Our university satellite programme needs a small satellite that radio amateurs can listen to and students can run from the ground.
It is a gravity-gradient satellite, held upright by extending booms and fitted with rod antennas.

1. One satellite a year.
2. Orbit: circular, about 1,500 km, 116 minutes a turn, with eclipses of up to 35 minutes.
3. Launch mass 48 kg. Supply 12 V and 30 W, in sunlight and through an eclipse.
4. One end faces Earth within 20 degrees, without propellant or spinning wheels. With the booms out, the moment of inertia about each horizontal axis is at least 60 kg m², and the two differ by at least 3.5 kg m².
5. All booms are out within 3 minutes of release. Controllers can draw the longest one in and run it out again, in case the satellite settles upside down.
6. At launch it stays within 1,200 mm diameter and 950 mm above the separation plane. Below that plane the adapter leaves a space 260 mm across and 100 mm deep.
7. The launcher's clamp band grips a lip of 334 mm diameter, 3 mm thick at its edge, with a 15 degree ramp. The adapter centres in a 280 mm bore. Our test stand uses twelve M6 threads on a 300 mm circle.
8. Launch loads: 15 g on the whole satellite, 60 g on anything fitted to it, in any direction.
9. Radio: transmit at 435 MHz and 2.4 GHz, take commands at 145 MHz, and receive navigation signals.
10. It reports its attitude in sunlight and in eclipse.
11. It exposes two trial coatings to space, at least 180 cm² in all.
12. It stays electrically dead until it has left the launcher. The ground crew makes it safe and charges it from the upper end.
13. The maker is a small machine shop. It can't make moulds or dies for a single satellite, and drills side holes by hand in jigs.

# The design

**What holds it upright**

Gravity turns the long axis toward Earth, and inertia sets how firmly. For a tip of mass m on a 48 kg satellite, the inertia is m(48 − m)/48 × L², where L is the distance between the two centres of mass. At L = 3 m, 60 kg m² takes an 8 kg tip; at 4.5 m it takes 3.2 kg. I choose the long boom, with its tip 4,750 mm behind the Earth deck and about 3.6 kg. That gives 3.6 × 44.4 / 48 × 4.5² = 67 kg m². The tip's rim is 30 mm deep; at 50 mm the tip would weigh 4.1 kg, and the satellite 48.3 kg.

Two cross booms along the flight direction make the horizontal axes differ. With 0.66 kg at 1.78 m on each side, the difference is 2 × 0.66 × 1.78² = 4.2 kg m².

**Choices**

| Question | Options | Decision |
|---|---|---|
| Main boom | Telescope: ten stages if each is 450 mm. Strip that curls into a tube: one reel | Strip |
| Main boom's drive | Spring force alone can't draw it in. A motor can | Gearmotor |
| Cross booms' drive | Two more motors, or self-extending strip with a damper | Self-extending; they needn't return in orbit |
| Body | Four equal sides: array current varies by 1.41 as the sun moves round. Six: by 1.15 | Hexagon |
| Panels | Bonded honeycomb is lighter but needs a press and inserts | Ribbed plate, milled |

**Room for a strip to curl**

A strip b wide and t thick curls to radius R over about b²/√(70Rt). The main strip, 52.4 × 0.08 mm for a 17 mm tube, needs 400 mm. This largely sets the 550 mm body. The reel sits 110 mm below the Earth deck's face, and the first guide rollers stand 408 mm farther on.

The cross strips, 44 × 0.1 mm for 22 mm tubes, need 220 mm. Their cassettes lie back to back on the Earth deck, with the reels under the instrument platform.

**Driving and stopping the booms**

The motor gives 0.16 N m at 60 rpm. Through 18 and 72 teeth at 0.9 efficiency, a full coil of 27 mm radius pulls with 0.16 × 4 × 0.9 / 0.027 = 21 N. The strip resists winding with an estimated 2.9 N, plus roller friction.

At 40 mm/s the 4,180 mm stroke takes about 109 s with 4 s ramps. The ramps load the tube with 3.6 × 0.04 / 4 = 0.04 N; I estimate that it buckles at 0.9 N, still to be tested. The reel turns in two 688 bearings. The one beside the wheel sees about 300 N across the shaft at 60 g, against a static rating near 0.6 kN. Along the shaft, reel, strip and wheel push with 0.73 × 60 × 9.81 = 430 N. On one bearing that would be about 70 per cent of the rating, where a quarter at most is usual for axial load on so small and thin a bearing. The cross reels, with 0.3 × 60 × 9.81 = 177 N on bearings of the same size, would pass the quarter too. So all three reels have a plain PTFE thrust ring at each end, pressed on the shaft. Each is faced to leave 0.1 mm to the cheek, less than the bearings' 0.15 mm of end play, and meets it on about 180 mm²: 430 / 180 = 2.4 MPa at most. PTFE bears about 4 MPa at 1 per cent strain.

Each cross strip pushes with an estimated 4.3 N. An eddy-current damper holds it to 180 mm/s at first and 150 at the end, so 1,484 mm takes at most 10 s.

A nut travelling on each reel's shaft meets two jam nuts while half a turn remains on the drum. On the main boom a proximity switch cuts the motor first.

**Holding the tips at launch**

At 60 g the main tip pulls with 3.6 × 60 × 9.81 = 2.1 kN. Two opposed 8 mm pins hold its hub, and three cone-point screws push it off the cup's rim with 1 kN each. The 3 kN preload exceeds a straight pull. At 45 degrees each 90 degree point needs 2.1 × (0.71 + 0.71) / 3 = 1.0 kN before friction helps, which leaves nothing for scatter in tightening. The preload must be raised, or measured and shown to suffice, before release. With the pins drawn, the hub has 1.5 mm of clearance all round.

A cross tip loads its two pins with 0.66 × 60 × 9.81 / 2 = 194 N each; the pullers are rated for 1,500 N. A further pin cages each reel.

**From the ring to the posts**

Six posts join the end decks. At 15 g sideways, 7.1 kN acts about 0.3 m above the separation plane, a moment of 2.1 kN m. The worst post screw takes 2 × 2.1 / (6 × 0.207) = 3.4 kN; an M8 A2-70 yields near 16 kN. The middle deck rests on ledges on the posts and carries battery and electronics.

The panels' skins are 1 mm thick between the ribs, which give nearly all the stiffness. At 1.8 mm the six panels would weigh 1.0 kg more, and the satellite 48.8 kg.

**Pieces, materials and processes**

At one satellite a year, nearly everything is cut from stock or bought.

| Family | Material | Process, and what it asks |
|---|---|---|
| Decks, panels, cheeks, trays | 6061-T6 | Milled; pockets open to one side, 5.5 mm corner radii |
| Posts | 6061-T6 hexagon bar | Sawn, faced; cross holes in a jig |
| Launcher ring | 6061-T6 | Turned; face and lip in one set-up |
| Legs, braces | 6061-T6 | Milled on their sides |
| Platform, coating samples | 5052-H32 | Laser |
| Reels | 6061-T6 | Turned; drum and bore in one set-up |
| Rollers, guide bush, thrust rings | PTFE | Turned; run dry |
| Gear wheel, pinion | Phosphor bronze, stainless 303 | Turned, hobbed |
| Main tip, cross tips | Stainless 316, brass | Turned; dense and non-magnetic |
| Antenna insulators, heads | PPSU, brass | Turned |

Bought parts include the strips, gearmotor, dampers, pin pullers, bearings, sensors, solar cells and battery cells.

**Power and damping**

A full panel has six strings of 0.28 A, so 1.68 A. With the sun square to it and two full neighbours at 60 degrees, the array gives 3.36 A, or 40 W at 12 V. Ten 9 Ah cells store 108 Wh; 30 W for 35 minutes takes 17.5 Wh, or 16 per cent.

Two magnet rods, a ring coil and eight nickel-iron rods damp the swing. Three Earth sensors and a magnetometer work in eclipse; three sun sensors add to them in sunlight.

**Antennas**

Four short rods, with heads and feed screws, measure 172 mm, a quarter wave at 435 MHz. The two long ones measure 457 mm, where 145 MHz wants 517. They only receive, so I accept the loss and match them at the receiver. At 60 g a long rod's root sees 17.4 N × 194 mm = 3.4 N m, or 160 MPa in 6 mm of 6061-T6, which yields at about 275. Patches serve 2.4 GHz and navigation.

**Cables, assembly and service**

The tips are passive, so no cable crosses a moving joint. Power, drive and proximity-switch leads run along one post, sensor and coaxial cables along the opposite one, in open stays.

Deployers are built and their stops set on the bench. Far deck, posts and middle deck follow; the main deployer drops through the middle deck, then the Earth deck and cassettes go on. The bench-made loom goes in while the sides are open. Platform, shelf, panels and antenna rods come last. A 3 mm hex key winds in the cross booms on the ground.

**Check against the brief**

| Need | Verdict |
|---|---|
| 1. One a year | Met; no dedicated moulds or dies |
| 2. Orbit and eclipse | Met for the eclipse, which takes 16 per cent of the battery; radiation is to be tested |
| 3. 48 kg | Not shown yet: 46.9 for the modelled pieces, about 0.4 for the loom's wire and 0.5 for the boards' components make 47.8, and 0.2 kg to spare is too little for an estimate. To be weighed and trimmed: 10 mm off the main tip's rim saves 0.26 kg and leaves about 63 kg m² |
| 3. 12 V, 30 W | Missed as a continuous load, which would need 43 W in sunlight. The array gives at most 40 W, 26 W near the half panel, and less with the sun toward an end. A charged battery carries 30 W through an eclipse, but loads must be switched to recharge it. Question to the buyer before release: is 30 W for part of each turn enough? With the sun in the orbit's plane, two panels give at most 2 × 1.68 × 0.87 × 12 = 35 W, and about half of that averaged over a turn: 18 W, less the battery's losses. More needs fold-out panels, which add mass |
| 4. Inertia | Met: about 67 and 4.2 kg m² |
| 4. Within 20 degrees | Not shown. The swing from sun pressure, magnetism and the boom's bending in sunlight, and its damping, must be worked out before release, then tested in orbit |
| 5. Booms | Met by calculation: about 2 minutes. The main boom returns, but its launch pins are reset only by hand |
| 6. Launch space | Met above the plane: about 1,050 mm across and 827 mm high. Below the plane the tip fills 78 of the 100 mm in depth, but the pin pullers' cables fill about 255 of the 260 mm across, which must be checked on the adapter. So little room isn't safe for loose cables: they need right-angle plugs or tying closer in |
| 7. Interfaces | Met: 334 mm lip, 3 mm at its edge, with a 15 degree ramp; 280 mm bore; twelve M6 on 300 mm |
| 8. Loads | Post screws, antenna rods and the reels' thrust rings hold by calculation; the main tip's preload is open. The rest is to be shaken |
| 9. Radio | Antennas and cables fitted for all links. The radios' circuits aren't in the model yet, and the link budgets must be worked out; 145 MHz reception to be tested |
| 10. Attitude | Sensors fitted for both; the computer's and radios' circuits, which report, are still to be designed. The magnetometer is some 80 mm from a damper's magnets, so its offset must be calibrated |
| 11. Coatings | Met: 207 cm² between the screw heads |
| 12. Dead until separation | Met: two separation switches and a safety plug; safety and charging sockets are on the Earth deck |
| 13. Shop | Met; side holes suit jigs |

design.py (build123d, millimetres) builds the pieces and their assembly, and ends with product, the parts list, where each made piece names the folder of its shop programs. Its other words: bodies: what moves as one, the first standing still; joins: how the copies of a body hold; joints: a tree, each at 0 in the pose drawn; stops: copies that meet at the end of a range; couples: gears, screws, belts and cables; springs: their two ends; cables: drawn only; order: each copy with the way it comes from, and how far; show: about six seconds of the product at work; stands: false if it is held, hung or bolted down; bends: pressed aside as the other moves; yearly: how many are made in a year; spec: the ratings, loads, sizes and flows of such a product; drives: what moves each axis; tools: tool points with their payload. Part 1 of 4:

FILE: design.py
"""A 48 kg hexagonal satellite with one motor-driven and two self-extending tape booms."""

from functools import cache
from itertools import accumulate
from math import atan, cos, degrees, pi, radians, sin, sqrt, tan

from build123d import *


# The satellite's own frame: X along the cross booms, Z toward Earth, Z = 0 on the Earth deck's outer face.

# ---- Standard threads and parts
PITCH = {2.5: 0.45, 3: 0.5, 4: 0.7, 5: 0.8, 6: 1.0, 8: 1.25}
CLEAR = {2.5: 2.9, 3: 3.4, 4: 4.5, 5: 5.5, 8: 9}
CAP_HEAD = {2.5: 4.5, 3: 5.5, 4: 7, 5: 8.5, 8: 13}
KEY = {2.5: 2, 3: 2.5, 4: 3, 5: 4, 8: 6}
SUNK_HEAD = 2.24  # ISO 10642, in diameters
JOURNAL, INNER_RING, OUTER_RING, BEARING_W = 8, 10.6, 16, 5  # 688, stainless, C4 play, with PFPE vacuum grease
JOURNAL_FIT, SEAT_FIT, END_PLAY = 0.004, 0.01, 0.15  # k5 and H7: only the inner ring is pressed; each seat is deeper than its bearing
PRESS = 0.02  # an m6 pin that must stay is pressed into a hole reamed so much under; one that must come out has as much over
EDGE = 0.5  # lead-in chamfers

# ---- Frame
BODY_L = 550
INNER = 193  # from the axis to the panels' inner faces
CORNERS = range(0, 360, 60)
DECK_T = 10
MID_Z = -292  # the middle deck's Earthward face
FAR_Z = DECK_T - BODY_L
POST_AF = 28
POST_L = BODY_L - 2 * DECK_T
POST_R = (INNER - POST_AF / 2) / cos(radians(30))
DOWEL_D, DOWEL_L, DOWEL_IN = 4, 16, 10  # one clocks each end of each post
NOTCH_RELIEF, NOTCH_PLAY = 8, 0.5  # in the middle deck's notches for the posts
LEDGE, LEDGE_SCREW, TIE_ZS = (24, 16, 42), 17, (-8, -32)  # a block on each post bears the middle deck
GRID, GRID_ROWS, RIB, SKIN, POCKET_R = 52, 4, 4, 2, 5.5  # the decks' triangular pockets
HARNESS_D, HARNESS_X = 26, 165
STAY_T, STAY_R, STAY_HOLE, STAY_MOUTH, LACE_R = 10, 134, 20, 8, 139  # the harness is laid into open stays on the posts and laced there
STAY_LEVELS = {-50: CORNERS, -168: (0, 180, 240, 300), -473: CORNERS}  # the way of the stack's bolts stays free
# The ring's face is the parting plane. The launcher's adapter, hollow for 100 to clear the stowed tip, is centred in the bore and clocked by a pin.
# Its clamp band grips the lip; when the band opens, three spring pushers part the faces, and the separation switches' plungers come out.
RING_D, RING_BORE, RING_H, CLOCK_D = 320, 280, 30, 8
LIP_D, LIP_T, LIP_RAMP, PUSHER_SEAT = 334, 3, 15, (10, 2)  # for a V clamp band with 15 degree shoes
LIP_ROOT = LIP_T + (LIP_D - RING_D) / 2 * tan(radians(LIP_RAMP))
RING_PCD, RING_BOLTS = 300, 12  # 12 x M6 on PCD 300 take the assembly stand and the shaker, and are empty at launch
RING_FLANGE, FLANGE_PCD, FLANK = (380, 12), 356, 9  # two screws flank each post, so many degrees off it
DOWEL_SLOT = (6, DOWEL_D + PRESS)  # one dowel places the ring; the other only clocks it, in a radial slot of the far deck
CORNER_PAD = 110  # the far deck is solid between ring and posts

# ---- Panels: x across, y from the Earth end
PANEL_W, PANEL_T, TOP_PANEL_L = 222, 6, 290
TOP_FACE, SIDE_FACES = 90, (150, 210, 270, 330, 30)
SCREW_X = POST_R / 2
SCREW_YS = [BODY_L / 2 + 94 * (k - 2.5) for k in range(6)]
BAY_W, BAY_L, BAY_DEPTH = 58, 55, 5
FILM_W, FILM_T, FILM_MARGIN = 190, 0.3, 8
CELL_W, CELL_L, CELL_T, CELL_CROP, CELL_PITCH, ROW_PITCH = 29.5, 58, 0.5, 4, 31.5, 64.5
SIDE_CELLS, SIDE_ROWS, BLOCK_GAP = 8, 3, 12
TOP_STRINGS, TOP_ROWS, TAB_W = 3, 4, 4  # each top string is two columns, so it has eight cells like the others
WIRE_D, SIDE_WIRE, TOP_WIRE = 5, (BAY_W + RIB, BODY_L / 2), (0, TOP_PANEL_L - 13)
FOOT_D, FOOT_L, FOOT_NECK, FOOT_SEAT = 22, 44, 16, 8

# ---- Top bay, in the top panel's coordinates
SHELF_X, SHELF_Y = (-PANEL_W / 2, 55), (TOP_PANEL_L + 1, BODY_L)
SHELF_EDGE_XS = (-48, 30)
SAMPLE_T, SAMPLE_Y, SAMPLE_L, SAMPLE_INSET = 1.5, 388, 166, 7
SAMPLES = {"Narrow sample": (-75, 42), "Wide sample": (0, 84)}  # middle and width
FRAME_W, FRAME_H, FRAME_T, FRAME_BAR, FRAME_WINDOW, FRAME_WEB = 132, 128, 16, 22, 74, 6
FRAME_AT = (SHELF_X[0] + FRAME_W / 2, 513)
EYE_D, EYE_BORE, EYE_X, EYE_YS = 26, 14, 79, (60, 115)
BACK_T, BACK_H, BACK_SCREW_YS = 2, 134, (24, 116)  # the pale plate behind the frame
# The navigation antenna lies on the back of that plate and faces the zenith, well outside the launcher ring.
NAVIGATION, NAVIGATION_Y, NAVIGATION_SCREW = (56, 44, 12), 94, 24
NAVIGATION_LEAD = (FRAME_AT[0], FRAME_AT[1] + BACK_T + NAVIGATION[2] / 2)
ZENITH_SENSOR_AT = (-4, 530)

# ---- Earth deck's equipment
PLATFORM_Z, PLATFORM_T = 77, 6
PLATFORM = [(-42, 160), (-42, 92), (-112, 92), (-186, 48), (-150, -28), (-118, -88), (-34, -100), (-34, -142), (54, -142), (54, -60), (110, -22), (110, 22), (42, 96), (42, 160)]
# Each strut has two screws at each end. On them the platform's first mode is over 300 Hz, and no joint slips under 75 g.
STRUT_T, STRUT_END = 7, 6  # the thickness, and the length beyond the outer screws
LEG_W, LEG_SLOPE, LEG_CORNERS = 22, 50, (60, 120, 240, 300)
LEG_KNEE, LEG_FOOT, LEG_HEAD = 162, (170, 182), (68, 90)  # radii of the knee and of the screws at each end
BRACE_W, BRACE_SLOPE = 12, 70  # two narrow struts under the platform's top arm
BRACE_KNEE, BRACE_FOOT, BRACE_HEAD = -10, (0, 12), (-73, -61)
BRACES = [(-74, 174, 130), (74, 174, 50)]  # X and Y of the foot's inner screw, turn
SENSORS = [(0, 118, 0), (10, -100, 180), (-128, 32, 210)]  # X, Y, turn
SENSOR_W, SENSOR_H, SENSOR_WALL, SENSOR_SCREW, SENSOR_SINK, LENS_Y = 82, 30, 3, 34, 4.5, -20
HOOD_D, HOOD_L, HOOD_SPIGOT, HOOD_BORE = 34, 24, 26, 21
DETECTOR, DETECTOR_SCREWS = (48, 62, 16), [(-19, 20), (19, 20)]
MAGNETOMETER, MAGNETOMETER_AT, MAGNETOMETER_SCREWS = (40, 36, 16), (84, 0), [(-14, -12), (14, 12)]
# Two sun sensors look out over the deck's edge, to both sides of the orbit; a third, on the shelf, looks to the zenith.
SUN_SENSOR, SUN_LENS, SUN_SCREWS = (34, 26, 16), (12, 3), [(-13, 0), (13, 0)]
SUN_SENSORS_AT = [(42, INNER - SUN_SENSOR[1] / 2), (42, SUN_SENSOR[1] / 2 - INNER)]
PATCH, PATCH_SCREWS = (44, 44, 3), [(-17, -17), (17, 17)]
NECK_D = 9  # each unit's socket stands on a neck as long as its plate is thick, so its plug's nut lies in the open
LEAD_D, TRUNK_D, TRUNK_AT = 14, 20, (0, 76)  # ways for cables, wide enough for their plugs
ROOT_LEAD = (172, 62)

# ---- Antennas
LONG_ANTENNAS = [(-28, 176, 90), (-28, -176, 270)]  # X, Y, bearing; 145 MHz
SHORT_ANTENNAS = [(152, 94, 35), (-152, 94, 145), (-152, -94, 215), (152, -94, 325)]  # 435 MHz
ANTENNAS = LONG_ANTENNAS + SHORT_ANTENNAS
ROD_D, ROD_CANT, ROD_START, LONG_ROD, SHORT_ROD = 6, 30, -2, 402, 117  # each rod starts just behind the middle of its ball
ROD_SCREW, ROD_SCREW_AT, ROD_SCREW_SIDES = (4, 6), 1.5, (1, 1, 1, -1, 1, -1)  # each head is tapped from both sides, and has its screw on the free one
INSULATOR_D, INSULATOR_H, FEED_D, FEED_WASHER = 28, 28, 10, (18, 3)
BALL_D, BALL_Z, BALL_NECK, BALL_PILOT = 24, 16, 20, (9, 3)
# Disc springs keep 1.5 kN on each feed screw, hot or cold; a steel washer spreads it on the plastic at 15 MPa.
LUG_T, SPREADER, DISCS_H, BRAID_AT = 0.8, (15, 1.2), 1.5, -24
AXIS_HEIGHT = -LONG_ANTENNAS[1][1] + (ROD_START + LONG_ROD) * cos(radians(ROD_CANT)) + (ROD_D / 2 - EDGE) * sin(radians(ROD_CANT))


# ---- Booms. A deployer's frame: x out along the boom from where the tape leaves its reel, y along the reel's shaft, z toward the reel.
# A strip b wide and t thick curls by itself to its radius R over b^2 / sqrt(70 R t), its ploy. The first guide stands beyond that,
# so the edges stretch by 0.5 %, where beryllium copper bears 0.85 %.
class Main:
    tube, strip, ploy = 17, 52.4, 400  # the strip is 0.08 thick and is drawn 0.1
    drum, width, flange, flange_t = 50, 53.5, 58, 2
    gap, cheek = 61, 8  # between the cheeks, and their thickness
    stub, grub, pin, thread = 28.5, 16, 75, 45
    cage_r, cage_holes, cage_depth = 21, 24, 4.7  # the holes end short of the anchor's slot
    switch, window = (394, 0), (28, 12, 0)  # where the end switch looks at the tape; length, width and z of the tape's window there
    key = None  # its motor winds it in


class Cross:
    tube, strip, ploy = 22, 44, 220  # the tube is open on the side away from Earth
    drum, width, flange, flange_t = 30, 45, 38, 14
    gap, cheek = 75, 10
    stub, grub, pin, thread = 22, 10, 90, 34
    cage_r, cage_holes, cage_depth = 15, 16, 5.5
    switch, window = (208, 0), (26, 20, -4)  # the window is a notch in the strip's edge
    key = (3.05, 4)  # a socket in the shaft's threaded end, for the 3 mm hex key ISO 2936 that winds the boom in


# Units that draw a pin: diameter and length of the body; thread, pitch and length of the nose; the pin and its stroke.
class Hold:
    body, nose, pin, stroke = (28, 40), (16, 1, 13), 8, 8  # of the main tip


class Lock:
    body, nose, pin, stroke = (18, 22), (10, 1, 9), 4, 6  # of a cross tip


class Cage:
    body, nose, pin, stroke = (16, 28), (8, 1, 9), 3, 5  # of the main reel


class Latch(Cage):
    body, collar = (14, Cage.body[1]), (17, 4)  # of a cross reel; its pin stays at either end, and the collar moves it by hand


TAPE_T, COIL_T = 0.1, 0.2
GUIDE_BEYOND = 8  # from the end of a tape's ploy to the middle of its first guide
SHAFT_D, FLAT, FLAT_L, ROLLER_PIN, ROLLER_HUB, ROLLER_PLAY = 10, 0.5, 12, 5, 9, 0.3
THRUST_D, THRUST_PLAY = 22, 0.1  # a ring at each end of a reel meets the cheek before the bearings' end play is used up, and clears the stop pin
# The coil grows by 2 on the main reel and 1.5 on a cross reel; each pinch roller gives way against two springs of 5 to 8 N.
PINCH_TRAVEL, PINCH_EDGE, PINCH_SCREW = 2.5, 28, (4, 6)  # its pin's slots, the cheek's edge below them, the springs' set screws
SPRING_D, SPRING_WIRE, SPRING_COILS, SPRING_FREE = 3, 0.5, 24, 22
SPRING_L = PINCH_EDGE - 1 - PINCH_SCREW[1] - ROLLER_PIN / 2
BAR_W, BAR_T, BAR_SINK, BAR_L, BAR_SCREW, SLOT_L, SLOT_W = 8, 3, 4.2, 34, 11, 44, 10  # the tape's anchor
# A nut travels on each reel's shaft and runs onto two jam nuts while half a turn of tape is still on the drum. They are set on the bench:
# the tape is run out until its window is centred on the switch's hole, and they are brought up to the travelling nut and locked with 3 N m.
STOP_THREAD, STOP_RELIEF, STOP_OUT, NUT_W, NUT_T, NUT_ARM = 6, (4.6, 2), 1, 11, 8, 14
JAM_AF, JAM_T, JAM_AT = 10, 3, 2.5  # they start so far from the shaft's shoulder, give or take half a pitch
STOP_AT = JAM_AT + 2 * JAM_T
KEY_PILOT, KEY_MOUTH = (3.1, 6), 3.8  # the winding socket's drilled hole and its chamfer
PIN_D, STOP_PIN_L, LOCK_PLAY = 4, 55, 0.1
# A cage's holes are 6 or 7 of tape apart. With the tip seated the reel is let back to the next one, and the coil takes up that slack.
CAGE_PLAY = 1
# The switches see all metals alike, and are sure of them to 2.4; the reel stops with the tape's window before its switch.
SWITCH_THREAD, SWITCH_L, SWITCH_GAP = (8, 1), 40, 1

MAIN_Z, STEM, SHOULDER, MAIN_FOOT_Z, SHOULDER_Z = -110, 19, 48, 12, 36  # the reel's level; the cheeks' stem passes the middle deck
MAIN_FOOT, MAIN_SHOULDER = MAIN_Z - FAR_Z, MAIN_Z - MID_Z
MAIN_CHEEK = [(MAIN_FOOT, -STEM), (MAIN_FOOT, STEM), (MAIN_SHOULDER, STEM), (MAIN_SHOULDER, SHOULDER), (80, SHOULDER), (30, 70), (-36, 70),
              (-64, 50), (-64, 16), (-14, -PINCH_EDGE), (14, -PINCH_EDGE), (40, -STEM)]
MAIN_WINDOW, SPACERS, SPACER_D, STEM_WAY = (104, 14, 44), [(-28, 61), (56, 44), (158, 34)], 10, (90, 50)
WAIST_X, WAIST_D, WAIST_END = Main.ploy + GUIDE_BEYOND, 9, 18  # the two waisted rollers
MODULE, PINION_TEETH, WHEEL_TEETH, BACKLASH = 1, 18, 72, 0.06
GEAR_GAP, WHEEL_W, WHEEL_HUB, PINION_W, PINION_HUB = 7, 6, (20, 7.5), 7, (11.5, 6)
WHEEL_HOLES = 44, 6, 12  # circle, count and diameter
MOTOR_D, MOTOR_L, MOTOR_SEAT, MOTOR_PILOT, MOTOR_PCD, MOTOR_SHAFT = 22, 66, 4, 10, 17, (4, 17.5)
MOTOR_X = -MODULE * (PINION_TEETH + WHEEL_TEETH) / 2
BUSH_D, BUSH_FLANGE = 26, (36, 4)
MAIN_REACH = 4750  # from the Earth deck to the tip's hub
HUB_D, HUB_L, TIP_D, TIP_L, TIP_WALL, TIP_BOSS, TIP_SOCKET = 84, 50, 136, 30, 8, (28, 14), 10
HOLD_Z, TIP_PIN_Z, HUB_HOLLOW = 14, -6, (64, 30)
LUG_R, LUG_W, LUG_PLATE_T, LUG_TURN = 104, 26, 4, 14
# Stowed, the 3.6 kg tip stands on three cone-point screws in the cup's rim, and two opposed pins in its hub hold it down. Each screw is
# tightened to 1 kN (1.5 N m), so the tip neither lifts, rocks nor turns up to 70 g. Freed, its hub is clear of the cup all round.
CUP_D, CUP_FLOOR, CUP_FLANGE, CUP_PCD, CUP_FLAT, CUP_SINK = 120, 19, (150, 6), 136, 57, 7
HUB_PLAY, FLOOR_GAP, RIM_GAP = 1.5, 1, 2
JACK_R, JACK_SCREW, JACK_POINT, DIMPLE_D, DIMPLE_PILOT = 52, (8, 16), 2, 7, (3, 5)
CUP_SWITCH, CUP_LEAD = 32, (30, 118)
HUB_AT = CUP_FLOOR + FLOOR_GAP
CUP_H = HUB_AT + HUB_L - RIM_GAP

CROSS_X, CROSS_Z, CROSS_REACH = 43, PINCH_EDGE, 1780  # the reels lie under the platform
CROSS_CHEEK = [(-24, -CROSS_Z), (151, -CROSS_Z), (207, -17), (272, -17), (272, 17), (177, 20), (133, 46), (-24, 46)]
CROSS_FEET, CROSS_WINDOWS = (36, 97, 137), [(173, 0, 52, 16), (58, 17, 56, 38)]  # x, z, length, height
NOSE_X, NOSE_T, NOSE_H, NOSE_SCREW, NOSE_LEAD = 222, 12, 34, 11, 1
# Stowed, a cross tip has a pin in each end and its spigots in the forks; two pads on the nose press it against the pins.
PAD, PAD_Y, PAD_SINK = (10, 5), 21, 4.4
SPOOL_D, SPOOL_L, SPIGOT_D, SPIGOT_L, SPIGOT_HOLE, FORK_DEPTH, FORK_PLAY = 38, Cross.gap - 0.5, 12, 5.5, 4.5, 6, 0.2
LOCK_BACK = 13.5  # from the spool's axis to the lock pins
SPOOL_SOCKET, PLUG_L, PLUG_TAIL = 6, 24, (8, 24)
BRAKE_D, BRAKE_L, BRAKE_EAR, BRAKE_SCREW, BRAKE_HUB = 28, 30, 3, 18, (14, 11)
STOW_X = NOSE_X + NOSE_T + SPOOL_D / 2

# ---- Inside
TRAY, TRAY_WALL, TRAY_FLOOR, TRAY_BOLT, STACK_Y, LID_T = (190, 140, 24), 4, 3, (87, 62), 93, 4
BOARD, BOARD_SCREW, BOARD_BOSS = (150, 110, 1.6), (68, 48), (9, 4)
BOARD_CORNER, BOARD_HOLE = 3, 3.2
BOARDS = ["Power board", "Drive board", "Computer board", "Radio board"]
RADIO_XS, ROD_COAX, PATCH_COAX = (-32, 2, 36), (4, 49), [(56, -32), (-9, -31)]  # coaxial sockets on the radio board
LID_COAX = [(18 * (k - 3.5), 20) for k in range(8)]  # and their SMA sockets in the lid
# Keyed screw-on plugs: thread and pitch, length of the unit's socket, diameter and length of the plug.
LEAD, POWER_LEAD, COAX = (5, 0.5, 5, 7, 18), (12, 1, 8, 15, 24), (6.35, 0.706, 5, 9, 18)  # M5, M12 and SMA (1/4-36)
JACK_AF, JACK_H = 4.75, 5  # the posts that hold each socket and take its plug's screws
DSUB_Z, DSUB_SCREW, DSUB_EAR, DSUB_HOOD = 17.6, 23.5, 7, 22  # 25-way D-sub, MIL-DTL-24308 size 3, holes 47 apart
DSUB_REAR, DSUB_NOTCH = (41.3, 10.7, 8), (42.4, 12.4)  # its rear shell, and the notch in the tray's wall that this passes
BATTERY, BATTERY_Y, BATTERY_BOLT, CAP_T = (204, 80, 56), -92, (95, 32), 8
TERMINAL_D, FUSE_BOX = 7, (26, 52, 18)  # the box covers both of the battery's terminals
ACCU_D, ACCU_L, ACCU_PITCH, STRAP_W, STRAP_T = 33, 61, 35, 10, 0.3  # size D
ACCUS = [(ACCU_PITCH * (k - 2), -ACCU_PITCH / 2) for k in range(5)] + [(ACCU_PITCH * (2 - k), ACCU_PITCH / 2) for k in range(5)]  # in series
CAP_RECESS = (ACCU_L - BATTERY[2]) / 2 + STRAP_T + 0.5  # the cells are potted in their bores, and the caps clear the longest
MAGNET_D, MAGNET_L, MAGNET_END, MAGNET_AT = 22, 150, (14, 20), 108
SADDLE, SADDLE_AXIS, SADDLE_SCREW, SADDLE_SLIT = (36, 12, 25), 13, 12.5, 3
COIL_D, COIL_BORE, COIL_H, COIL_PCD, COIL_EAR = 170, 146, 18, 128, 4
DAMPER_D, DAMPER_L, DAMPER_AT = 1.2, 300, 90
CLIP, CLIP_SHIFT, CLIP_SCREW, CLIP_SLOT, CLIP_DEPTHS = (20, 20, 14), 5, 8, 1.5, (5, 3)
SEPARATION_AT, PLUNGER_OUT = [(0, RING_PCD / 2), (0, -RING_PCD / 2)], 4  # the plungers stand out of the ring's face
SAFETY_AT, UMBILICAL_AT = (112, -84), (116, -120)  # on the Earth deck, which is uppermost on the launcher
FITTING, FITTING_OUT = (16, 22), 8

UP = (Align.CENTER, Align.CENTER, Align.MIN)
DOWN = (Align.CENTER, Align.CENTER, Align.MAX)
FLIP = Rot(180, 0, 0)


# ======================================================================== helpers
def polar(r, angle):
    return r * cos(radians(angle)), r * sin(radians(angle))


def ring(d, count, start=0):
    return [polar(d / 2, start + k * 360 / count) for k in range(count)]


def four(x, y):
    return [(x, y), (-x, y), (-x, -y), (x, -y)]


def moved(points, x, y, turn=0):
    c, s = polar(1, turn)
    return [(x + u * c - v * s, y + u * s + v * c) for u, v in points]


def facing(origin, way):
    """A place whose z points that way."""
    return Location(Plane(origin, z_dir=way))


def on(points, z):
    return [Pos(x, y, z) for x, y in points]


def under(points, z):
    return [Pos(x, y, z) * FLIP for x, y in points]


def step(d, z0, z1, mode=Mode.ADD):
    """A turned diameter between two heights."""
    with Locations((0, 0, z0)):
        Cylinder(d / 2, z1 - z0, align=UP, mode=mode)


def drill(mouths, d, depth):
    with Locations(*mouths):
        Cylinder(d / 2, depth, align=DOWN, mode=Mode.SUBTRACT)


def tap(mouths, size, depth):
    """A blind thread, drilled three pitches deeper."""
    drill(mouths, size, depth)
    drill(mouths, round(size - PITCH[size], 1), depth + 3 * PITCH[size])


def sink(mouths, size, depth):
    drill(mouths, CLEAR[size], depth)
    with Locations(*mouths):
        Cone(size / 2, size * SUNK_HEAD / 2, size * (SUNK_HEAD - 1) / 2, align=DOWN, mode=Mode.SUBTRACT)


def lead_in(builder, *rims, size=EDGE):
    """Chamfers the round edges (diameter, height) about the z axis."""
    circles = builder.edges().filter_by(GeomType.CIRCLE)
    chamfer([e for e in circles if any(abs(e.radius - d / 2) + (e.arc_center - Vector(0, 0, z)).length < 1e-3 for d, z in rims)], size)


def grid_pockets(holes):
    """Middles and turns of the triangular pockets that keep clear of the holes (x, y, d)."""
    height, reach, out = GRID * sin(radians(60)), GRID / sqrt(12) - RIB / 2, []
    cells = [(GRID * (k - row) / 2, height * (row + (2 - k % 2) / 3), 180 * (1 - k % 2)) for row in range(GRID_ROWS) for k in range(2 * row + 1)]
    for corner in CORNERS:
        for u, v, flip in cells:
            (x, y), = moved([(u, v)], 0, 0, corner)
            turn = (corner + flip) % 120
            sides = [(polar(1, turn + 30 + 60 * k), 2 * reach - POCKET_R if k % 2 else reach) for k in range(6)]
            if all(max((hx - x) * c + (hy - y) * s - far for (c, s), far in sides) > d / 2 + 3 for hx, hy, d in holes):
                out.append((x, y, turn))
    return out


def deck(holes, ribbed_side, solid=()):
    """The hexagon under z = 0 with its through holes (x, y, d), pocketed from one side."""
    with BuildPart() as plate:
        with BuildSketch():
            RegularPolygon(INNER, 6, major_radius=False)
        extrude(amount=-DECK_T)
        with BuildSketch(Plane.XY.offset(-SKIN if ribbed_side < 0 else SKIN - DECK_T)) as pockets:
            with Locations(*[Pos(x, y) * Rot(0, 0, turn) for x, y, turn in grid_pockets([*holes, *solid])]):
                RegularPolygon(GRID / sqrt(12) - RIB / 2, 3, major_radius=False, rotation=90)
            fillet(pockets.vertices(), POCKET_R)
        extrude(amount=ribbed_side * DECK_T, mode=Mode.SUBTRACT)
        for d in sorted({d for x, y, d in holes}):
            drill(on([(x, y) for x, y, size in holes if size == d], 0), d, DECK_T)
    return plate.part


def sized(points, d):
    return [(x, y, d) for x, y in points]


# ======================================================================== hole patterns
POSTS = ring(2 * POST_R, 6)
DOWELS = ring(2 * (POST_R - DOWEL_IN), 6)
RING_SCREWS = ring(RING_PCD, 6) + ring(FLANGE_PCD, 6, FLANK) + ring(FLANGE_PCD, 6, -FLANK)
RING_DOWELS = ring(FLANGE_PCD, 2, 90)
CUP_SCREWS = ring(CUP_PCD, 6, 30)
JACKS = ring(2 * JACK_R, 3, 90)
CUP_LEADS = [CUP_LEAD, (-CUP_LEAD[0], -CUP_LEAD[1])]
DEPLOYER_SCREWS = four((Main.gap + Main.cheek) / 2, MAIN_FOOT_Z)
SHOULDER_SCREWS = [(side * (Main.gap + Main.cheek) / 2, -SHOULDER_Z) for side in (1, -1)]
LEDGE_SCREWS = [p for a, post in zip(CORNERS, POSTS) for p in moved([(-POST_AF / 2 - LEDGE_SCREW, 0)], *post, a + 30)]
ROOT_SCREWS = [p for x in CROSS_FEET for p in four(CROSS_X + x, (Cross.gap + Cross.cheek) / 2)]
ROOT_LEADS = four(*ROOT_LEAD)
LEG_FEET, LEG_HEADS = [[polar(r, a) for a in LEG_CORNERS for r in leg] + [p for at in BRACES for p in moved([(x, 0) for x in brace], *at)]
                       for leg, brace in ((LEG_FOOT, BRACE_FOOT), (LEG_HEAD, BRACE_HEAD))]
BRAID_SCREWS = [moved([(BRAID_AT, 0)], *antenna)[0] for antenna in ANTENNAS]
BACK_SCREWS = [(side * (FRAME_W - FRAME_BAR) / 2, y) for y in BACK_SCREW_YS for side in (-1, 1)]
MAGNETS = [(0, -MAGNET_AT, 90), (-MAGNET_AT, 0, 0)]
SADDLES = [(*p, turn) for x, y, turn in MAGNETS for p in moved([(0, side * (MAGNET_L + SADDLE[1]) / 2) for side in (1, -1)], x, y, turn)]
SADDLE_SCREWS = [p for saddle in SADDLES for p in moved([(-SADDLE_SCREW, 0), (SADDLE_SCREW, 0)], *saddle)]
SUN_FIXINGS = [p for at in SUN_SENSORS_AT for p in moved(SUN_SCREWS, *at)]
SENSOR_FIXINGS = [p for at in SENSORS for p in moved(four(SENSOR_SCREW, SENSOR_SCREW), *at)]
DETECTOR_FIXINGS = [p for at in SENSORS for p in moved(DETECTOR_SCREWS, *at)] + moved(MAGNETOMETER_SCREWS, *MAGNETOMETER_AT)
PLATFORM_LEADS = [s[:2] for s in SENSORS] + [MAGNETOMETER_AT, (0, 0)]
NAVIGATION_SCREWS = [(-NAVIGATION_SCREW, 0), (NAVIGATION_SCREW, 0)]
NAVIGATION_FIXINGS = moved(NAVIGATION_SCREWS, 0, NAVIGATION_Y)
STACK_BOLTS = moved(four(*TRAY_BOLT), 0, STACK_Y)
BATTERY_BOLTS = moved(four(*BATTERY_BOLT), 0, BATTERY_Y)
COIL_SCREWS = ring(COIL_PCD, 3, 90)
CLIP_FIXINGS = moved(four(DAMPER_AT, DAMPER_AT), CLIP_SCREW, CLIP_SCREW)
MID_CLIP_FIXINGS = moved([(x, -y) for x, y in CLIP_FIXINGS], 0, 0, 45)
FRAME_SCREWS = [(FRAME_AT[0] + side * (FRAME_W - FRAME_BAR) / 2, FRAME_AT[1] - FRAME_T / 2) for side in (-1, 1)]
SHELF_SCREWS = [(-SCREW_X, y) for y in SCREW_YS[3:5]] + [(x, y) for x in SHELF_EDGE_XS for y in (DECK_T / 2 - MID_Z, DECK_T / 2 - FAR_Z)]
SHELF_MOUTHS = [facing((x, INNER, -DECK_T / 2), (0, 1, 0)) for x in SHELF_EDGE_XS]


def sample_screws(name):
    return four(SAMPLES[name][1] / 2 - SAMPLE_INSET, SAMPLE_L / 2 - SAMPLE_INSET)


def panel_screws(length):
    return [(side * SCREW_X, y) for y in SCREW_YS if y < length for side in (-1, 1)]


def reel_z(boom):
    """From the boom's axis to the reel's: the tape is wound backward, so it curls away from the drum."""
    return (boom.tube + boom.drum) / 2 + COIL_T


def slot_depth(boom):
    return (boom.pin - boom.gap) / 2 + 0.2


def waist_z():
    return (Main.tube + WAIST_D) / 2


def shaft_shoulder(boom):
    return boom.gap / 2 + boom.cheek + STOP_OUT


def curl_radius(boom, x):
    """The strip curls evenly along its ploy."""
    return boom.tube / 2 / min(max(x / boom.ploy, 0.001), 1)


SAMPLE_FIXINGS = [p for name, (x, width) in SAMPLES.items() for p in moved(sample_screws(name), x, SAMPLE_Y)]
WAIST_PINS = [(WAIST_X, waist_z()), (WAIST_X, -waist_z())]
MOTOR_SCREWS = ring(MOTOR_PCD, 3, 60)
MAIN_STROKE = MAIN_REACH - BODY_L - HUB_AT
CROSS_STROKE = CROSS_REACH - CROSS_X - STOW_X


# ======================================================================== frame
@cache
def make_earth_deck():
    return deck(
        sized(POSTS, CLEAR[5]) + sized(DOWELS, DOWEL_D) + sized(ROOT_SCREWS, CLEAR[4]) + sized(LEG_FEET + SADDLE_SCREWS, 4)
        + sized(SUN_FIXINGS + BRAID_SCREWS, 3) + sized(SUN_SENSORS_AT + ROOT_LEADS, LEAD_D) + sized([SAFETY_AT, UMBILICAL_AT], POWER_LEAD[0])
        + sized([a[:2] for a in ANTENNAS], FEED_D) + sized([TRUNK_AT], TRUNK_D),
        -1, solid=sized([a[:2] for a in ANTENNAS], FEED_WASHER[0] - 4))


@cache
def make_middle_deck():
    holes = (sized(STACK_BOLTS + BATTERY_BOLTS + LEDGE_SCREWS, 5) + sized(COIL_SCREWS + MID_CLIP_FIXINGS, 4) + sized(SHOULDER_SCREWS, CLEAR[4])
             + sized([(HARNESS_X, 0), (-HARNESS_X, 0)], HARNESS_D))
    solid = [(m.position.X, m.position.Y, 26) for m in SHELF_MOUTHS] + sized(POSTS, 54) + [(0, 0, STEM_WAY[0])]
    with BuildPart() as part:
        add(deck(holes, -1, solid))
        with BuildSketch():  # a notch for each post, and the way for the deployer's stem
            tip, half = POST_R - (POST_AF + 2 * NOTCH_PLAY) / sqrt(3), 3 * POST_AF
            with PolarLocations(0, 6):
                Polygon((tip, 0), (tip + half * tan(radians(30)), -half), (tip + half * tan(radians(30)), half), align=None)
            with PolarLocations(tip, 6):
                Circle(NOTCH_RELIEF / 2)
            RectangleRounded(*STEM_WAY, POCKET_R)
        extrude(amount=-DECK_T, mode=Mode.SUBTRACT)
        tap(SHELF_MOUTHS, 4, 7.5)
    return part.part


@cache
def make_far_deck():
    holes = (sized(POSTS + [(0, -CUP_SWITCH)], CLEAR[8]) + sized(RING_SCREWS, CLEAR[5]) + sized(DOWELS + RING_DOWELS[:1], DOWEL_D) + sized(DEPLOYER_SCREWS, CLEAR[4])
             + sized(moved(CUP_SCREWS, 0, 0, 90), 5) + sized(CLIP_FIXINGS, 4) + sized(CUP_LEADS, LEAD_D)
             + sized(SEPARATION_AT, POWER_LEAD[0]) + [(0, 0, BUSH_D)])
    solid = [(m.position.X, m.position.Y, 26) for m in SHELF_MOUTHS] + sized(ring(RING_D, 6), CORNER_PAD) + sized(RING_DOWELS[1:], DOWEL_SLOT[0])
    with BuildPart() as part:
        add(deck(holes, 1, solid))
        with BuildSketch():
            with Locations(RING_DOWELS[1]):
                SlotOverall(*DOWEL_SLOT, rotation=90)
        extrude(amount=-DECK_T, mode=Mode.SUBTRACT)
        tap(SHELF_MOUTHS, 4, 7.5)
    return part.part


def post_mouths(side, heights):
    """On the face that carries the panel to that side; x points out of the body, z = 0 at the Earth deck's outer face."""
    return [Rot(0, 0, 30 * side) * facing((POST_AF / 2, 0, z), (1, 0, 0)) for z in heights]


TIES = post_mouths(1, [MID_Z - DECK_T + z for z in TIE_ZS])


@cache
def make_post():
    top, bottom = -DECK_T, FAR_Z
    with BuildPart() as part:
        with BuildSketch(Plane.XY.offset(bottom)):
            RegularPolygon(POST_AF / 2, 6, major_radius=False)
        extrude(amount=POST_L)
        tap(on([(0, 0)], top), 5, 11.5)
        tap(under([(0, 0)], bottom), 8, 17.5)
        drill(on([(-DOWEL_IN, 0)], top) + under([(-DOWEL_IN, 0)], bottom), DOWEL_D - PRESS, 8)
        tap([m for side in (1, -1) for m in post_mouths(side, [-y for y in SCREW_YS])], 4, 7.2)
        sink(TIES, 5, POST_AF)
    return part.part


@cache
def make_ledge():
    """Lies with x = 0 on a post's inner face, and bears the middle deck on z = 0."""
    with BuildPart() as part:
        Box(*LEDGE, align=(Align.MAX, Align.CENTER, Align.MAX))
        tap([facing((0, 0, z), (1, 0, 0)) for z in TIE_ZS], 5, 9)
        drill(on([(-LEDGE_SCREW, 0)], 0), CLEAR[5], LEDGE[2])
    return part.part


@cache
def make_harness_stay():
    """x is the distance from the satellite's axis; its notch lies on a post's two inner faces."""
    tip, half = POST_R - POST_AF / sqrt(3), POST_AF / 2
    flank = tip + half * tan(radians(30))
    with BuildPart() as part:
        with BuildSketch() as outline:
            Polygon((STAY_R, -half), (flank, -half), (tip, 0), (flank, half), (STAY_R, half), align=None)
            fillet(outline.vertices().group_by(Axis.X)[0], 4)
            with Locations((tip, 0)):
                Circle(NOTCH_RELIEF / 2, mode=Mode.SUBTRACT)
            with Locations((HARNESS_X, 0)):
                Circle(STAY_HOLE / 2, mode=Mode.SUBTRACT)
                Rectangle(STAY_MOUTH, POST_AF, align=(Align.CENTER, Align.MIN), mode=Mode.SUBTRACT)
            fillet([v for v in outline.vertices() if abs(abs(v.X - HARNESS_X) - STAY_MOUTH / 2) < 1e-3], 1)
        extrude(amount=-STAY_T)
        drill(on([(LACE_R, 0)], 0), 3, STAY_T)
    return part.part


@cache
def make_launcher_ring():
    with BuildPart() as part:
        step(RING_D, 0, RING_H)
        step(RING_FLANGE[0], 0, RING_FLANGE[1])
        with BuildSketch(Plane.XZ) as lip:
            Polygon((RING_D / 2, RING_H - LIP_ROOT), (LIP_D / 2, RING_H - LIP_T), (LIP_D / 2, RING_H), (RING_D / 2, RING_H), align=None)
            chamfer(lip.vertices().group_by(Axis.X)[-1], EDGE)
        revolve(axis=Axis.Z)
        step(RING_BORE, 0, RING_H, Mode.SUBTRACT)
        lead_in(part, (RING_BORE, 0), (RING_BORE, RING_H), (RING_FLANGE[0], 0), (RING_FLANGE[0], RING_FLANGE[1]), size=1)
        tap(under(RING_SCREWS, 0), 5, RING_FLANGE[1])
        drill(under(RING_DOWELS, 0), DOWEL_D - PRESS, 8)
        drill(on(SEPARATION_AT, RING_H), POWER_LEAD[0] + 0.5, RING_H)
        tap(on(ring(RING_PCD, RING_BOLTS, 180 / RING_BOLTS), RING_H), 6, 12)
        drill(on([polar(RING_PCD / 2, 30)], RING_H), CLOCK_D, 10)
        drill(on(ring(RING_PCD, 3), RING_H), *PUSHER_SEAT)
    return part.part


# ======================================================================== panels and top bay
def panel(length, wire):
    bays = [((BAY_W + RIB) * i, BODY_L / 2 + (BAY_L + RIB) * j) for i in (-1, 0, 1) for j in range(-4, 5)]
    with BuildPart() as part:
        with Locations((0, length / 2)):
            Box(PANEL_W, length, PANEL_T, align=UP)
        with BuildSketch():
            with Locations(*[(x, y) for x, y in bays if y + BAY_L / 2 < length and (x, y) != wire]):
                RectangleRounded(BAY_W, BAY_L, POCKET_R)
        extrude(amount=BAY_DEPTH, mode=Mode.SUBTRACT)
        drill(on(panel_screws(length), PANEL_T), CLEAR[4], PANEL_T)
        drill(on([wire], PANEL_T), WIRE_D, PANEL_T)
    return part.part


@cache
def make_side_panel():
    return panel(BODY_L, SIDE_WIRE)


@cache
def make_top_panel():
    return panel(TOP_PANEL_L, TOP_WIRE)


def film(length, wire):
    """White insulation between panel and cells."""
    with BuildPart() as part:
        with BuildSketch():
            with Locations((0, length / 2)):
                RectangleRounded(FILM_W, length - 2 * FILM_MARGIN, 2)
            with Locations(wire):
                Circle(WIRE_D / 2, mode=Mode.SUBTRACT)
        extrude(amount=FILM_T)
    return part.part


@cache
def make_side_film():
    return film(BODY_L, SIDE_WIRE)


@cache
def make_top_film():
    return film(TOP_PANEL_L, TOP_WIRE)


def cells(columns, rows):
    """Covered cells with cropped corners."""
    with BuildSketch() as sketch:
        with GridLocations(CELL_PITCH, ROW_PITCH, columns, rows):
            Rectangle(CELL_W, CELL_L)
        chamfer(sketch.vertices(), CELL_CROP)
    return sketch.sketch


@cache
def side_string():
    """A row, in series on welded tabs."""
    with BuildPart() as part:
        extrude(cells(SIDE_CELLS, 1), CELL_T)
        Box(SIDE_CELLS * CELL_PITCH, TAB_W, CELL_T / 2, align=UP)
    return part.part


@cache
def top_string():
    """Down one column and back up the next."""
    with BuildPart() as part:
        extrude(cells(2, TOP_ROWS), CELL_T)
        with GridLocations(CELL_PITCH, 0, 2, 1):
            Box(TAB_W, TOP_ROWS * ROW_PITCH - 4, CELL_T / 2, align=UP)
        with Locations((0, -ROW_PITCH * (TOP_ROWS - 1) / 2)):
            Box(CELL_PITCH, TAB_W, CELL_T / 2, align=UP)
    return part.part


@cache
def make_jig_foot():
    with BuildPart() as part:
        step(FOOT_NECK, 0, 3)
        step(FOOT_D, 3, FOOT_L)
        lead_in(part, (FOOT_D, FOOT_L), (FOOT_D, 3), size=2)
        step(CLEAR[4], 0, FOOT_L, Mode.SUBTRACT)
        step(10, FOOT_SEAT, FOOT_L, Mode.SUBTRACT)
    return part.part


@cache
def make_shelf():
    with BuildPart() as part:
        with BuildSketch():
            with Locations((sum(SHELF_X) / 2, sum(SHELF_Y) / 2)):
                RectangleRounded(SHELF_X[1] - SHELF_X[0], SHELF_Y[1] - SHELF_Y[0], 2)
        extrude(amount=PANEL_T)
        drill(on(SHELF_SCREWS, PANEL_T), CLEAR[4], PANEL_T)
        drill(on(SAMPLE_FIXINGS + moved(SUN_SCREWS, *ZENITH_SENSOR_AT), PANEL_T), 3, PANEL_T)
        drill(on([NAVIGATION_LEAD, ZENITH_SENSOR_AT], PANEL_T), LEAD_D, PANEL_T)
        sink(under(FRAME_SCREWS, 0), 5, PANEL_T)
    return part.part


def sample(name):
    """A plate that carries a shielding coat on trial."""
    with BuildPart() as part:
        with BuildSketch():
            RectangleRounded(SAMPLES[name][1], SAMPLE_L, 2)
            with Locations(*sample_screws(name)):
                Circle(CLEAR[3] / 2, mode=Mode.SUBTRACT)
        extrude(amount=SAMPLE_T)
    return part.part


@cache
def make_narrow_sample():
    return sample("Narrow sample")


@cache
def make_wide_sample():
    return sample("Wide sample")


@cache
def make_bay_frame():
    """Stands on y = 0 in the top bay, with two eyes at one side."""
    opening = FRAME_W - 2 * FRAME_BAR
    with BuildPart() as part:
        with BuildSketch() as outline:
            Rectangle(FRAME_W, FRAME_H, align=(Align.CENTER, Align.MIN))
            with Locations(*[(EYE_X - EYE_D / 2, y) for y in EYE_YS]):
                SlotCenterToCenter(EYE_D, EYE_D)
            RectangleRounded(opening, 2 * FRAME_WINDOW, POCKET_R, mode=Mode.SUBTRACT)
            fillet([v for v in outline.vertices() if abs(v.X - FRAME_W / 2) < 1e-3 and 0 < v.Y < EYE_YS[1]], POCKET_R)
        extrude(amount=FRAME_T)
        with BuildSketch(Plane.XY.offset(FRAME_WEB)):
            RectangleRounded(opening, 2 * (FRAME_H - FRAME_BAR), POCKET_R)
        extrude(amount=FRAME_T, mode=Mode.SUBTRACT)
        with Locations((FRAME_W / 2, 0, FRAME_WEB)):
            Box(FRAME_W, FRAME_H, FRAME_T, align=Align.MIN, mode=Mode.SUBTRACT)
        drill(on([(EYE_X, y) for y in EYE_YS], FRAME_WEB), EYE_BORE, FRAME_WEB)
        tap([facing((x - FRAME_AT[0], 0, FRAME_T / 2), (0, -1, 0)) for x, y in FRAME_SCREWS], 5, 11.5)
        tap(under(BACK_SCREWS, 0), 3, 7.5)
        drill(under(NAVIGATION_FIXINGS, 0), 3, FRAME_WEB)
    return part.part


@cache
def make_frame_back():
    with BuildPart() as part:
        with BuildSketch():
            with Locations((0, (BACK_H + 1) / 2)):
                RectangleRounded(FRAME_W, BACK_H - 1, 2)
            with Locations(*BACK_SCREWS, *NAVIGATION_FIXINGS):
                Circle(CLEAR[3] / 2, mode=Mode.SUBTRACT)
        extrude(amount=BACK_T)
    return part.part


# ======================================================================== instruments and antennas
@cache
def make_platform():
    with BuildPart() as part:
        with BuildSketch() as outline:
            Polygon(*PLATFORM, align=None)
            fillet(outline.vertices(), 4)
        extrude(amount=PLATFORM_T)
        sink(on(LEG_HEADS, PLATFORM_T), 4, PLATFORM_T)
        drill(on(SENSOR_FIXINGS + DETECTOR_FIXINGS + PATCH_SCREWS, PLATFORM_T), 3, PLATFORM_T)
        drill(on(PLATFORM_LEADS, PLATFORM_T), LEAD_D, PLATFORM_T)
    return part.part


def strut(width, slope, knee, foot, head):
    """Its foot lies on the deck as far as the knee; from there it rises toward -x to its head, which is tapped and bears the platform."""
    toe, nose, rise = max(foot) + STRUT_END, min(head) - STRUT_END, PLATFORM_Z - STRUT_T
    shoulder, mitre = knee - rise / tan(radians(slope)), STRUT_T / 2 * tan(radians(slope / 2))
    hollows = (knee + mitre, STRUT_T), (shoulder - mitre, rise)
    with BuildPart() as part:
        with BuildSketch(Plane.XZ) as side:
            Polygon((toe, 0), (toe, STRUT_T), hollows[0], (shoulder + mitre, PLATFORM_Z), (nose, PLATFORM_Z), (nose, rise), hollows[1], (knee - mitre, 0), align=None)
            fillet([side.vertices().sort_by_distance(corner)[0] for corner in hollows], POCKET_R)
        extrude(amount=width / 2, both=True)
        drill([Pos(x, 0, STRUT_T) for x in foot], CLEAR[4], STRUT_T)
        drill([Pos(x, 0, PLATFORM_Z) for x in head], 4, STRUT_T)
    return part.part


@cache
def make_leg():
    """x is the distance from the satellite's axis."""
    return strut(LEG_W, LEG_SLOPE, LEG_KNEE, LEG_FOOT, LEG_HEAD)


@cache
def make_brace():
    return strut(BRACE_W, BRACE_SLOPE, BRACE_KNEE, BRACE_FOOT, BRACE_HEAD)


@cache
def make_sensor_housing():
    inside = SENSOR_W - 2 * SENSOR_WALL
    with BuildPart() as part:
        with BuildSketch():
            RectangleRounded(SENSOR_W, SENSOR_W, 3)
        extrude(amount=SENSOR_H)
        with BuildSketch() as room:
            Rectangle(inside, inside)
            chamfer(room.vertices(), 17)
            fillet(room.vertices(), POCKET_R)
        extrude(amount=SENSOR_H - SENSOR_WALL, mode=Mode.SUBTRACT)
        drill(on([(0, LENS_Y)], SENSOR_H), HOOD_SPIGOT, SENSOR_WALL)
        drill(on(four(SENSOR_SCREW, SENSOR_SCREW), SENSOR_H), CLEAR[3], SENSOR_H)
        drill(on(four(SENSOR_SCREW, SENSOR_SCREW), SENSOR_H), 6.5, SENSOR_SINK)
    return part.part


@cache
def make_hood():
    with BuildPart() as part:
        step(HOOD_D, 0, HOOD_L)
        step(HOOD_SPIGOT - 0.08, -5, 0)
        step(HOOD_BORE, -5, HOOD_L, Mode.SUBTRACT)
        lead_in(part, (HOOD_BORE, HOOD_L), size=4)
        lead_in(part, (HOOD_D, HOOD_L), (HOOD_SPIGOT - 0.08, -5), (HOOD_BORE, -5))
    return part.part


@cache
def make_insulator():
    spigot, end = FEED_D - 0.1, 0.3 - DECK_T
    with BuildPart() as part:
        step(INSULATOR_D, 0, INSULATOR_H)
        step(spigot, end, 0)
        lead_in(part, (INSULATOR_D, INSULATOR_H), size=3)
        step(CLEAR[5], end, INSULATOR_H, Mode.SUBTRACT)
        step(BALL_PILOT[0], INSULATOR_H - BALL_PILOT[1] - 0.3, INSULATOR_H, Mode.SUBTRACT)
        lead_in(part, (spigot, end), (BALL_PILOT[0], INSULATOR_H))
    return part.part


@cache
def make_feed_washer():
    with BuildPart() as part:
        step(FEED_WASHER[0], 0, FEED_WASHER[1])
        step(CLEAR[5], 0, FEED_WASHER[1], Mode.SUBTRACT)
    return part.part


ROD_AXIS = Pos(0, 0, BALL_Z) * Rot(0, 90 - ROD_CANT, 0)


@cache
def make_antenna_head():
    pilot, length = BALL_PILOT[0] - 0.1, BALL_PILOT[1]
    with BuildPart() as part:
        with BuildSketch(Plane.XZ):
            with Locations((0, BALL_Z)):
                Circle(BALL_D / 2)
            Rectangle(BALL_NECK, BALL_Z, align=(Align.CENTER, Align.MIN))
            Rectangle(pilot, length, align=(Align.CENTER, Align.MAX))
            split(bisect_by=Plane.YZ)
        revolve(axis=Axis.Z)
        lead_in(part, (pilot, -length))
        tap(under([(0, 0)], -length), 5, 10)
        drill([ROD_AXIS * Pos(0, 0, BALL_D / 2)], ROD_D + PRESS, BALL_D / 2 - ROD_START + 1)
        drill([ROD_AXIS * facing((0, BALL_D / 2, ROD_SCREW_AT), (0, 1, 0))], ROD_SCREW[0], BALL_D)
    return part.part


def rod(length):
    with BuildPart() as part:
        step(ROD_D, 0, length)
        lead_in(part, (ROD_D, 0), (ROD_D, length))
    return part.part


@cache
def make_long_rod():
    return rod(LONG_ROD)


@cache
def make_short_rod():
    return rod(SHORT_ROD)

# ======================================================================== pieces that all three booms have
def tape_section(boom, z):
    """The strip across its width, so far from the reel; its middle stays at x = -tube / 2."""
    radius = curl_radius(boom, z)
    half = boom.strip / radius / 2
    arcs = [[Vector(radius - boom.tube / 2 - r * cos(a), r * sin(a), z) for a in (-half, 0, half)] for r in (radius, radius - TAPE_T)]
    return Face(Wire([Edge.make_three_point_arc(*arcs[0]), Edge.make_line(arcs[0][2], arcs[1][2]), Edge.make_three_point_arc(*arcs[1][::-1]), Edge.make_line(arcs[1][0], arcs[0][0])]))


@cache
def tape(boom, length, pin_at):
    """The paid-out length: flat where it leaves the reel, then a tube."""
    count, (window_l, window_w, window_z) = 8, boom.window
    sections = [tape_section(boom, boom.ploy * k / count) for k in range(count + 1)]
    with BuildPart() as part:
        loft(sections, ruled=True)
        extrude(sections[-1], length - boom.ploy, dir=(0, 0, 1))
        drill([facing((boom.tube, 0, pin_at), (1, 0, 0))], PIN_D + 0.1, 2 * boom.tube)
        with BuildSketch(Plane.XZ):
            with Locations((-window_z, boom.switch[0])):
                SlotOverall(window_l, window_w, rotation=90)
        extrude(amount=boom.tube, mode=Mode.SUBTRACT)
    return part.part


@cache
def tape_coil(boom):
    """The half turn that stays on the drum, and the tab, formed before the strip is aged, that lies under the anchor bar."""
    floor = boom.drum / 2 - BAR_SINK
    with BuildPart() as part:
        with BuildSketch() as turn:
            Circle(boom.drum / 2 + COIL_T)
            Circle(boom.drum / 2, mode=Mode.SUBTRACT)
            with Locations((0, -BAR_W / 2)):
                Rectangle(boom.drum, boom.drum, align=Align.MIN, mode=Mode.SUBTRACT)
            with Locations((0, 1)):
                Rectangle(boom.drum, boom.drum, align=(Align.MAX, Align.MIN), mode=Mode.SUBTRACT)
        extrude(turn.sketch, boom.strip / 2, both=True)
        with Locations((floor, 0)):
            Box(COIL_T, BAR_W + 2 * COIL_T, BAR_L, align=(Align.MIN, Align.CENTER, Align.CENTER))
        with Locations((floor, -BAR_W / 2)):
            Box(sqrt((boom.drum / 2 + COIL_T / 2) ** 2 - (BAR_W / 2 + COIL_T) ** 2) - floor, COIL_T, BAR_L, align=(Align.MIN, Align.MAX, Align.CENTER))
        drill([facing((floor + COIL_T, 0, z), (1, 0, 0)) for z in (-BAR_SCREW, BAR_SCREW)], CLEAR[3], COIL_T)
    return part.part


def reel(boom):
    """The cage's holes are in its -z end."""
    half, end, floor = boom.width / 2, boom.width / 2 + boom.flange_t, boom.drum / 2 - BAR_SINK
    with BuildPart() as part:
        step(boom.drum, -half, half)
        step(boom.flange, half, end)
        step(boom.flange, -end, -half)
        step(SHAFT_D, -end, end, Mode.SUBTRACT)
        lead_in(part, *[(d, side * end) for d in (boom.flange, SHAFT_D) for side in (1, -1)])
        with BuildSketch(Plane.YZ.offset(floor)):
            RectangleRounded(SLOT_W, SLOT_L, 3.5)
        extrude(amount=BAR_SINK, mode=Mode.SUBTRACT)
        anchors = [facing((floor, 0, z), (1, 0, 0)) for z in (-BAR_SCREW, BAR_SCREW)]
        drill(anchors, 3, 6.5)
        drill(anchors, 2.5, floor)
        drill([facing((-boom.drum / 2, 0, 0), (-1, 0, 0))], 5, boom.drum / 2)
        drill(under(ring(2 * boom.cage_r, boom.cage_holes), -end), Cage.pin + CAGE_PLAY, boom.cage_depth)
    return part.part


def thrust_ring(boom):
    """Pressed on the shaft against the reel's end."""
    return tube(SHAFT_D - 0.03 - PRESS, THRUST_D, (boom.gap - boom.width) / 2 - boom.flange_t - THRUST_PLAY)


def shaft(boom):
    """The +z end has a flat for the wheel or the brake, the other the stop nut's thread; a second flat takes the reel's set screw."""
    half, body, shoulder = boom.gap / 2, SHAFT_D - 0.03, shaft_shoulder(boom)
    end = -shoulder - boom.thread
    with BuildPart() as part:
        step(body, -half, half)
        step(JOURNAL + JOURNAL_FIT, -shoulder, half + BEARING_W)
        step(JOURNAL - 0.03, half + BEARING_W, half + boom.stub)
        step(STOP_RELIEF[0], -shoulder - STOP_RELIEF[1], -shoulder)
        step(STOP_THREAD, end, -shoulder - STOP_RELIEF[1])
        lead_in(part, (body, half), (body, -half), (JOURNAL + JOURNAL_FIT, -shoulder), size=0.3)
        lead_in(part, (STOP_THREAD, end), (JOURNAL - 0.03, half + boom.stub))
        with Locations((FLAT - SHAFT_D / 2, 0, 0), (FLAT - JOURNAL / 2, 0, half + boom.stub - FLAT_L / 2)):
            Box(2, SHAFT_D, FLAT_L, align=(Align.MAX, Align.CENTER, Align.CENTER), mode=Mode.SUBTRACT)
        if boom.key:
            drill(under([(0, 0)], end), *KEY_PILOT)
            lead_in(part, (KEY_PILOT[0], end), size=(KEY_MOUTH - KEY_PILOT[0]) / 2)
            socket(boom.key[0], end + boom.key[1], boom.key[1])
    return part.part


@cache
def make_stop_nut():
    """A pin through its arm keeps it from turning."""
    with BuildPart() as part:
        with BuildSketch():
            with Locations((-NUT_ARM / 2, 0)):
                SlotCenterToCenter(NUT_ARM, NUT_W)
        extrude(amount=NUT_T)
        drill(on([(0, 0)], NUT_T), STOP_THREAD, NUT_T)
        drill(on([(-NUT_ARM, 0)], NUT_T), PIN_D + 0.2, NUT_T)
    return part.part


@cache
def make_anchor_bar():
    with BuildPart() as part:
        Box(BAR_L, BAR_W, BAR_T, align=UP)
        sink(on([(-BAR_SCREW, 0), (BAR_SCREW, 0)], BAR_T), 3, BAR_T)
    return part.part


@cache
def make_pinch_spring():
    return tube(SPRING_D - 2 * SPRING_WIRE, SPRING_D, SPRING_L)


def barrel_roller(boom):
    """Presses the flat tape on the coil."""
    crown, end, half = boom.tube / 2 - TAPE_T, boom.width / 2 - 4, boom.gap / 2 - ROLLER_PLAY
    side = [(ROLLER_HUB / 2, half), (ROLLER_HUB / 2, end), (crown - 2, end), (crown, end / 3)]
    with BuildPart() as part:
        with BuildSketch(Plane.XZ):
            Polygon((0, -half), *[(r, -z) for r, z in side], *side[::-1], (0, half), align=None)
        revolve(axis=Axis.Z)
        step(ROLLER_PIN + 0.1, -half, half, Mode.SUBTRACT)
        lead_in(part, (ROLLER_HUB, half), (ROLLER_HUB, -half), size=0.3)
    return part.part


def cheek(boom, outline):
    """The plate with its inner face on top, the bearing's seat, and the pinch roller's slot and spring hole; y is the deployer's z."""
    with BuildPart() as part:
        with BuildSketch() as sketch:
            Polygon(*outline, align=None)
            fillet(sketch.vertices(), POCKET_R)
        extrude(amount=boom.cheek)
        seat = on([(0, reel_z(boom))], boom.cheek)
        drill(seat, OUTER_RING + SEAT_FIT, BEARING_W + END_PLAY)
        drill(seat, OUTER_RING - 2, boom.cheek)
        with BuildSketch(Plane.XY.offset(boom.cheek)):
            with Locations((0, -PINCH_TRAVEL / 2)):
                SlotCenterToCenter(PINCH_TRAVEL, ROLLER_PIN + 0.1, rotation=90)
        extrude(amount=-slot_depth(boom), mode=Mode.SUBTRACT)
        mouth, (size, length) = [facing((0, -PINCH_EDGE, boom.cheek / 2), (0, -1, 0))], PINCH_SCREW
        drill(mouth, size, length + 3)
        drill(mouth, round(size - PITCH[size], 1), PINCH_EDGE - PINCH_TRAVEL)
    return part.part


def cage_holes(boom):
    """In the cheek on the -y side: for the cage, the stop nut's pin and the end switch."""
    drill(on([(0, reel_z(boom) - boom.cage_r)], boom.cheek), Cage.nose[0], boom.cheek)
    drill(on([(-NUT_ARM, reel_z(boom))], boom.cheek), PIN_D - PRESS, boom.cheek)
    drill(on([boom.switch], boom.cheek), SWITCH_THREAD[0], boom.cheek)


# ======================================================================== main boom
@cache
def main_cheek():
    top = Main.cheek
    with BuildPart() as part:
        add(cheek(Main, MAIN_CHEEK))
        drill(on(SPACERS, top), CLEAR[4], top)
        drill(on([MAIN_WINDOW[:2]], top), MAIN_WINDOW[2], top)
        tap([facing((MAIN_FOOT, side * MAIN_FOOT_Z, top / 2), (1, 0, 0)) for side in (1, -1)], 4, 9.5)
        tap([facing((MAIN_SHOULDER, SHOULDER_Z, top / 2), (1, 0, 0))], 4, 9.5)
    return part.part


@cache
def make_motor_cheek():
    motor = (MOTOR_X, reel_z(Main))
    with BuildPart() as part:
        add(main_cheek())
        drill(on(WAIST_PINS, Main.cheek), ROLLER_PIN + PRESS, Main.cheek)
        drill(on([motor], Main.cheek), MOTOR_D + 0.4, MOTOR_SEAT)
        drill(on([motor], Main.cheek), MOTOR_PILOT, Main.cheek)
        drill(on(moved(MOTOR_SCREWS, *motor), Main.cheek), CLEAR[2.5], Main.cheek)
    return part.part


@cache
def make_cage_cheek():
    with BuildPart() as part:
        add(main_cheek())
        drill(on(WAIST_PINS, Main.cheek), ROLLER_PIN - PRESS, Main.cheek)
        drill(on([(MOTOR_X, reel_z(Main))], Main.cheek), MOTOR_D + 1, Main.cheek)
        cage_holes(Main)
        mirror(about=Plane.XZ, mode=Mode.REPLACE)
    return part.part


@cache
def make_spacer():
    with BuildPart() as part:
        step(SPACER_D, 0, Main.gap)
        lead_in(part, (SPACER_D, 0), (SPACER_D, Main.gap))
        tap(on([(0, 0)], Main.gap) + under([(0, 0)], 0), 4, 9.5)
    return part.part


@cache
def make_main_reel():
    return reel(Main)


@cache
def make_main_shaft():
    return shaft(Main)


@cache
def make_main_thrust_ring():
    return thrust_ring(Main)


@cache
def make_main_roller():
    return barrel_roller(Main)


@cache
def make_waisted_roller():
    half = Main.gap / 2 - ROLLER_PLAY
    with BuildPart() as part:
        with BuildSketch(Plane.XZ):
            Rectangle(ROLLER_HUB / 2, 2 * half, align=(Align.MIN, Align.CENTER))
            Rectangle(WAIST_END / 2, Main.tube + 4, align=(Align.MIN, Align.CENTER))
            with Locations((waist_z() + 0.2, 0)):
                Circle(Main.tube / 2 + 0.2, mode=Mode.SUBTRACT)
        revolve(axis=Axis.Z)
        step(ROLLER_PIN + 0.1, -half, half, Mode.SUBTRACT)
        lead_in(part, (ROLLER_HUB, half), (ROLLER_HUB, -half), size=0.3)
    return part.part
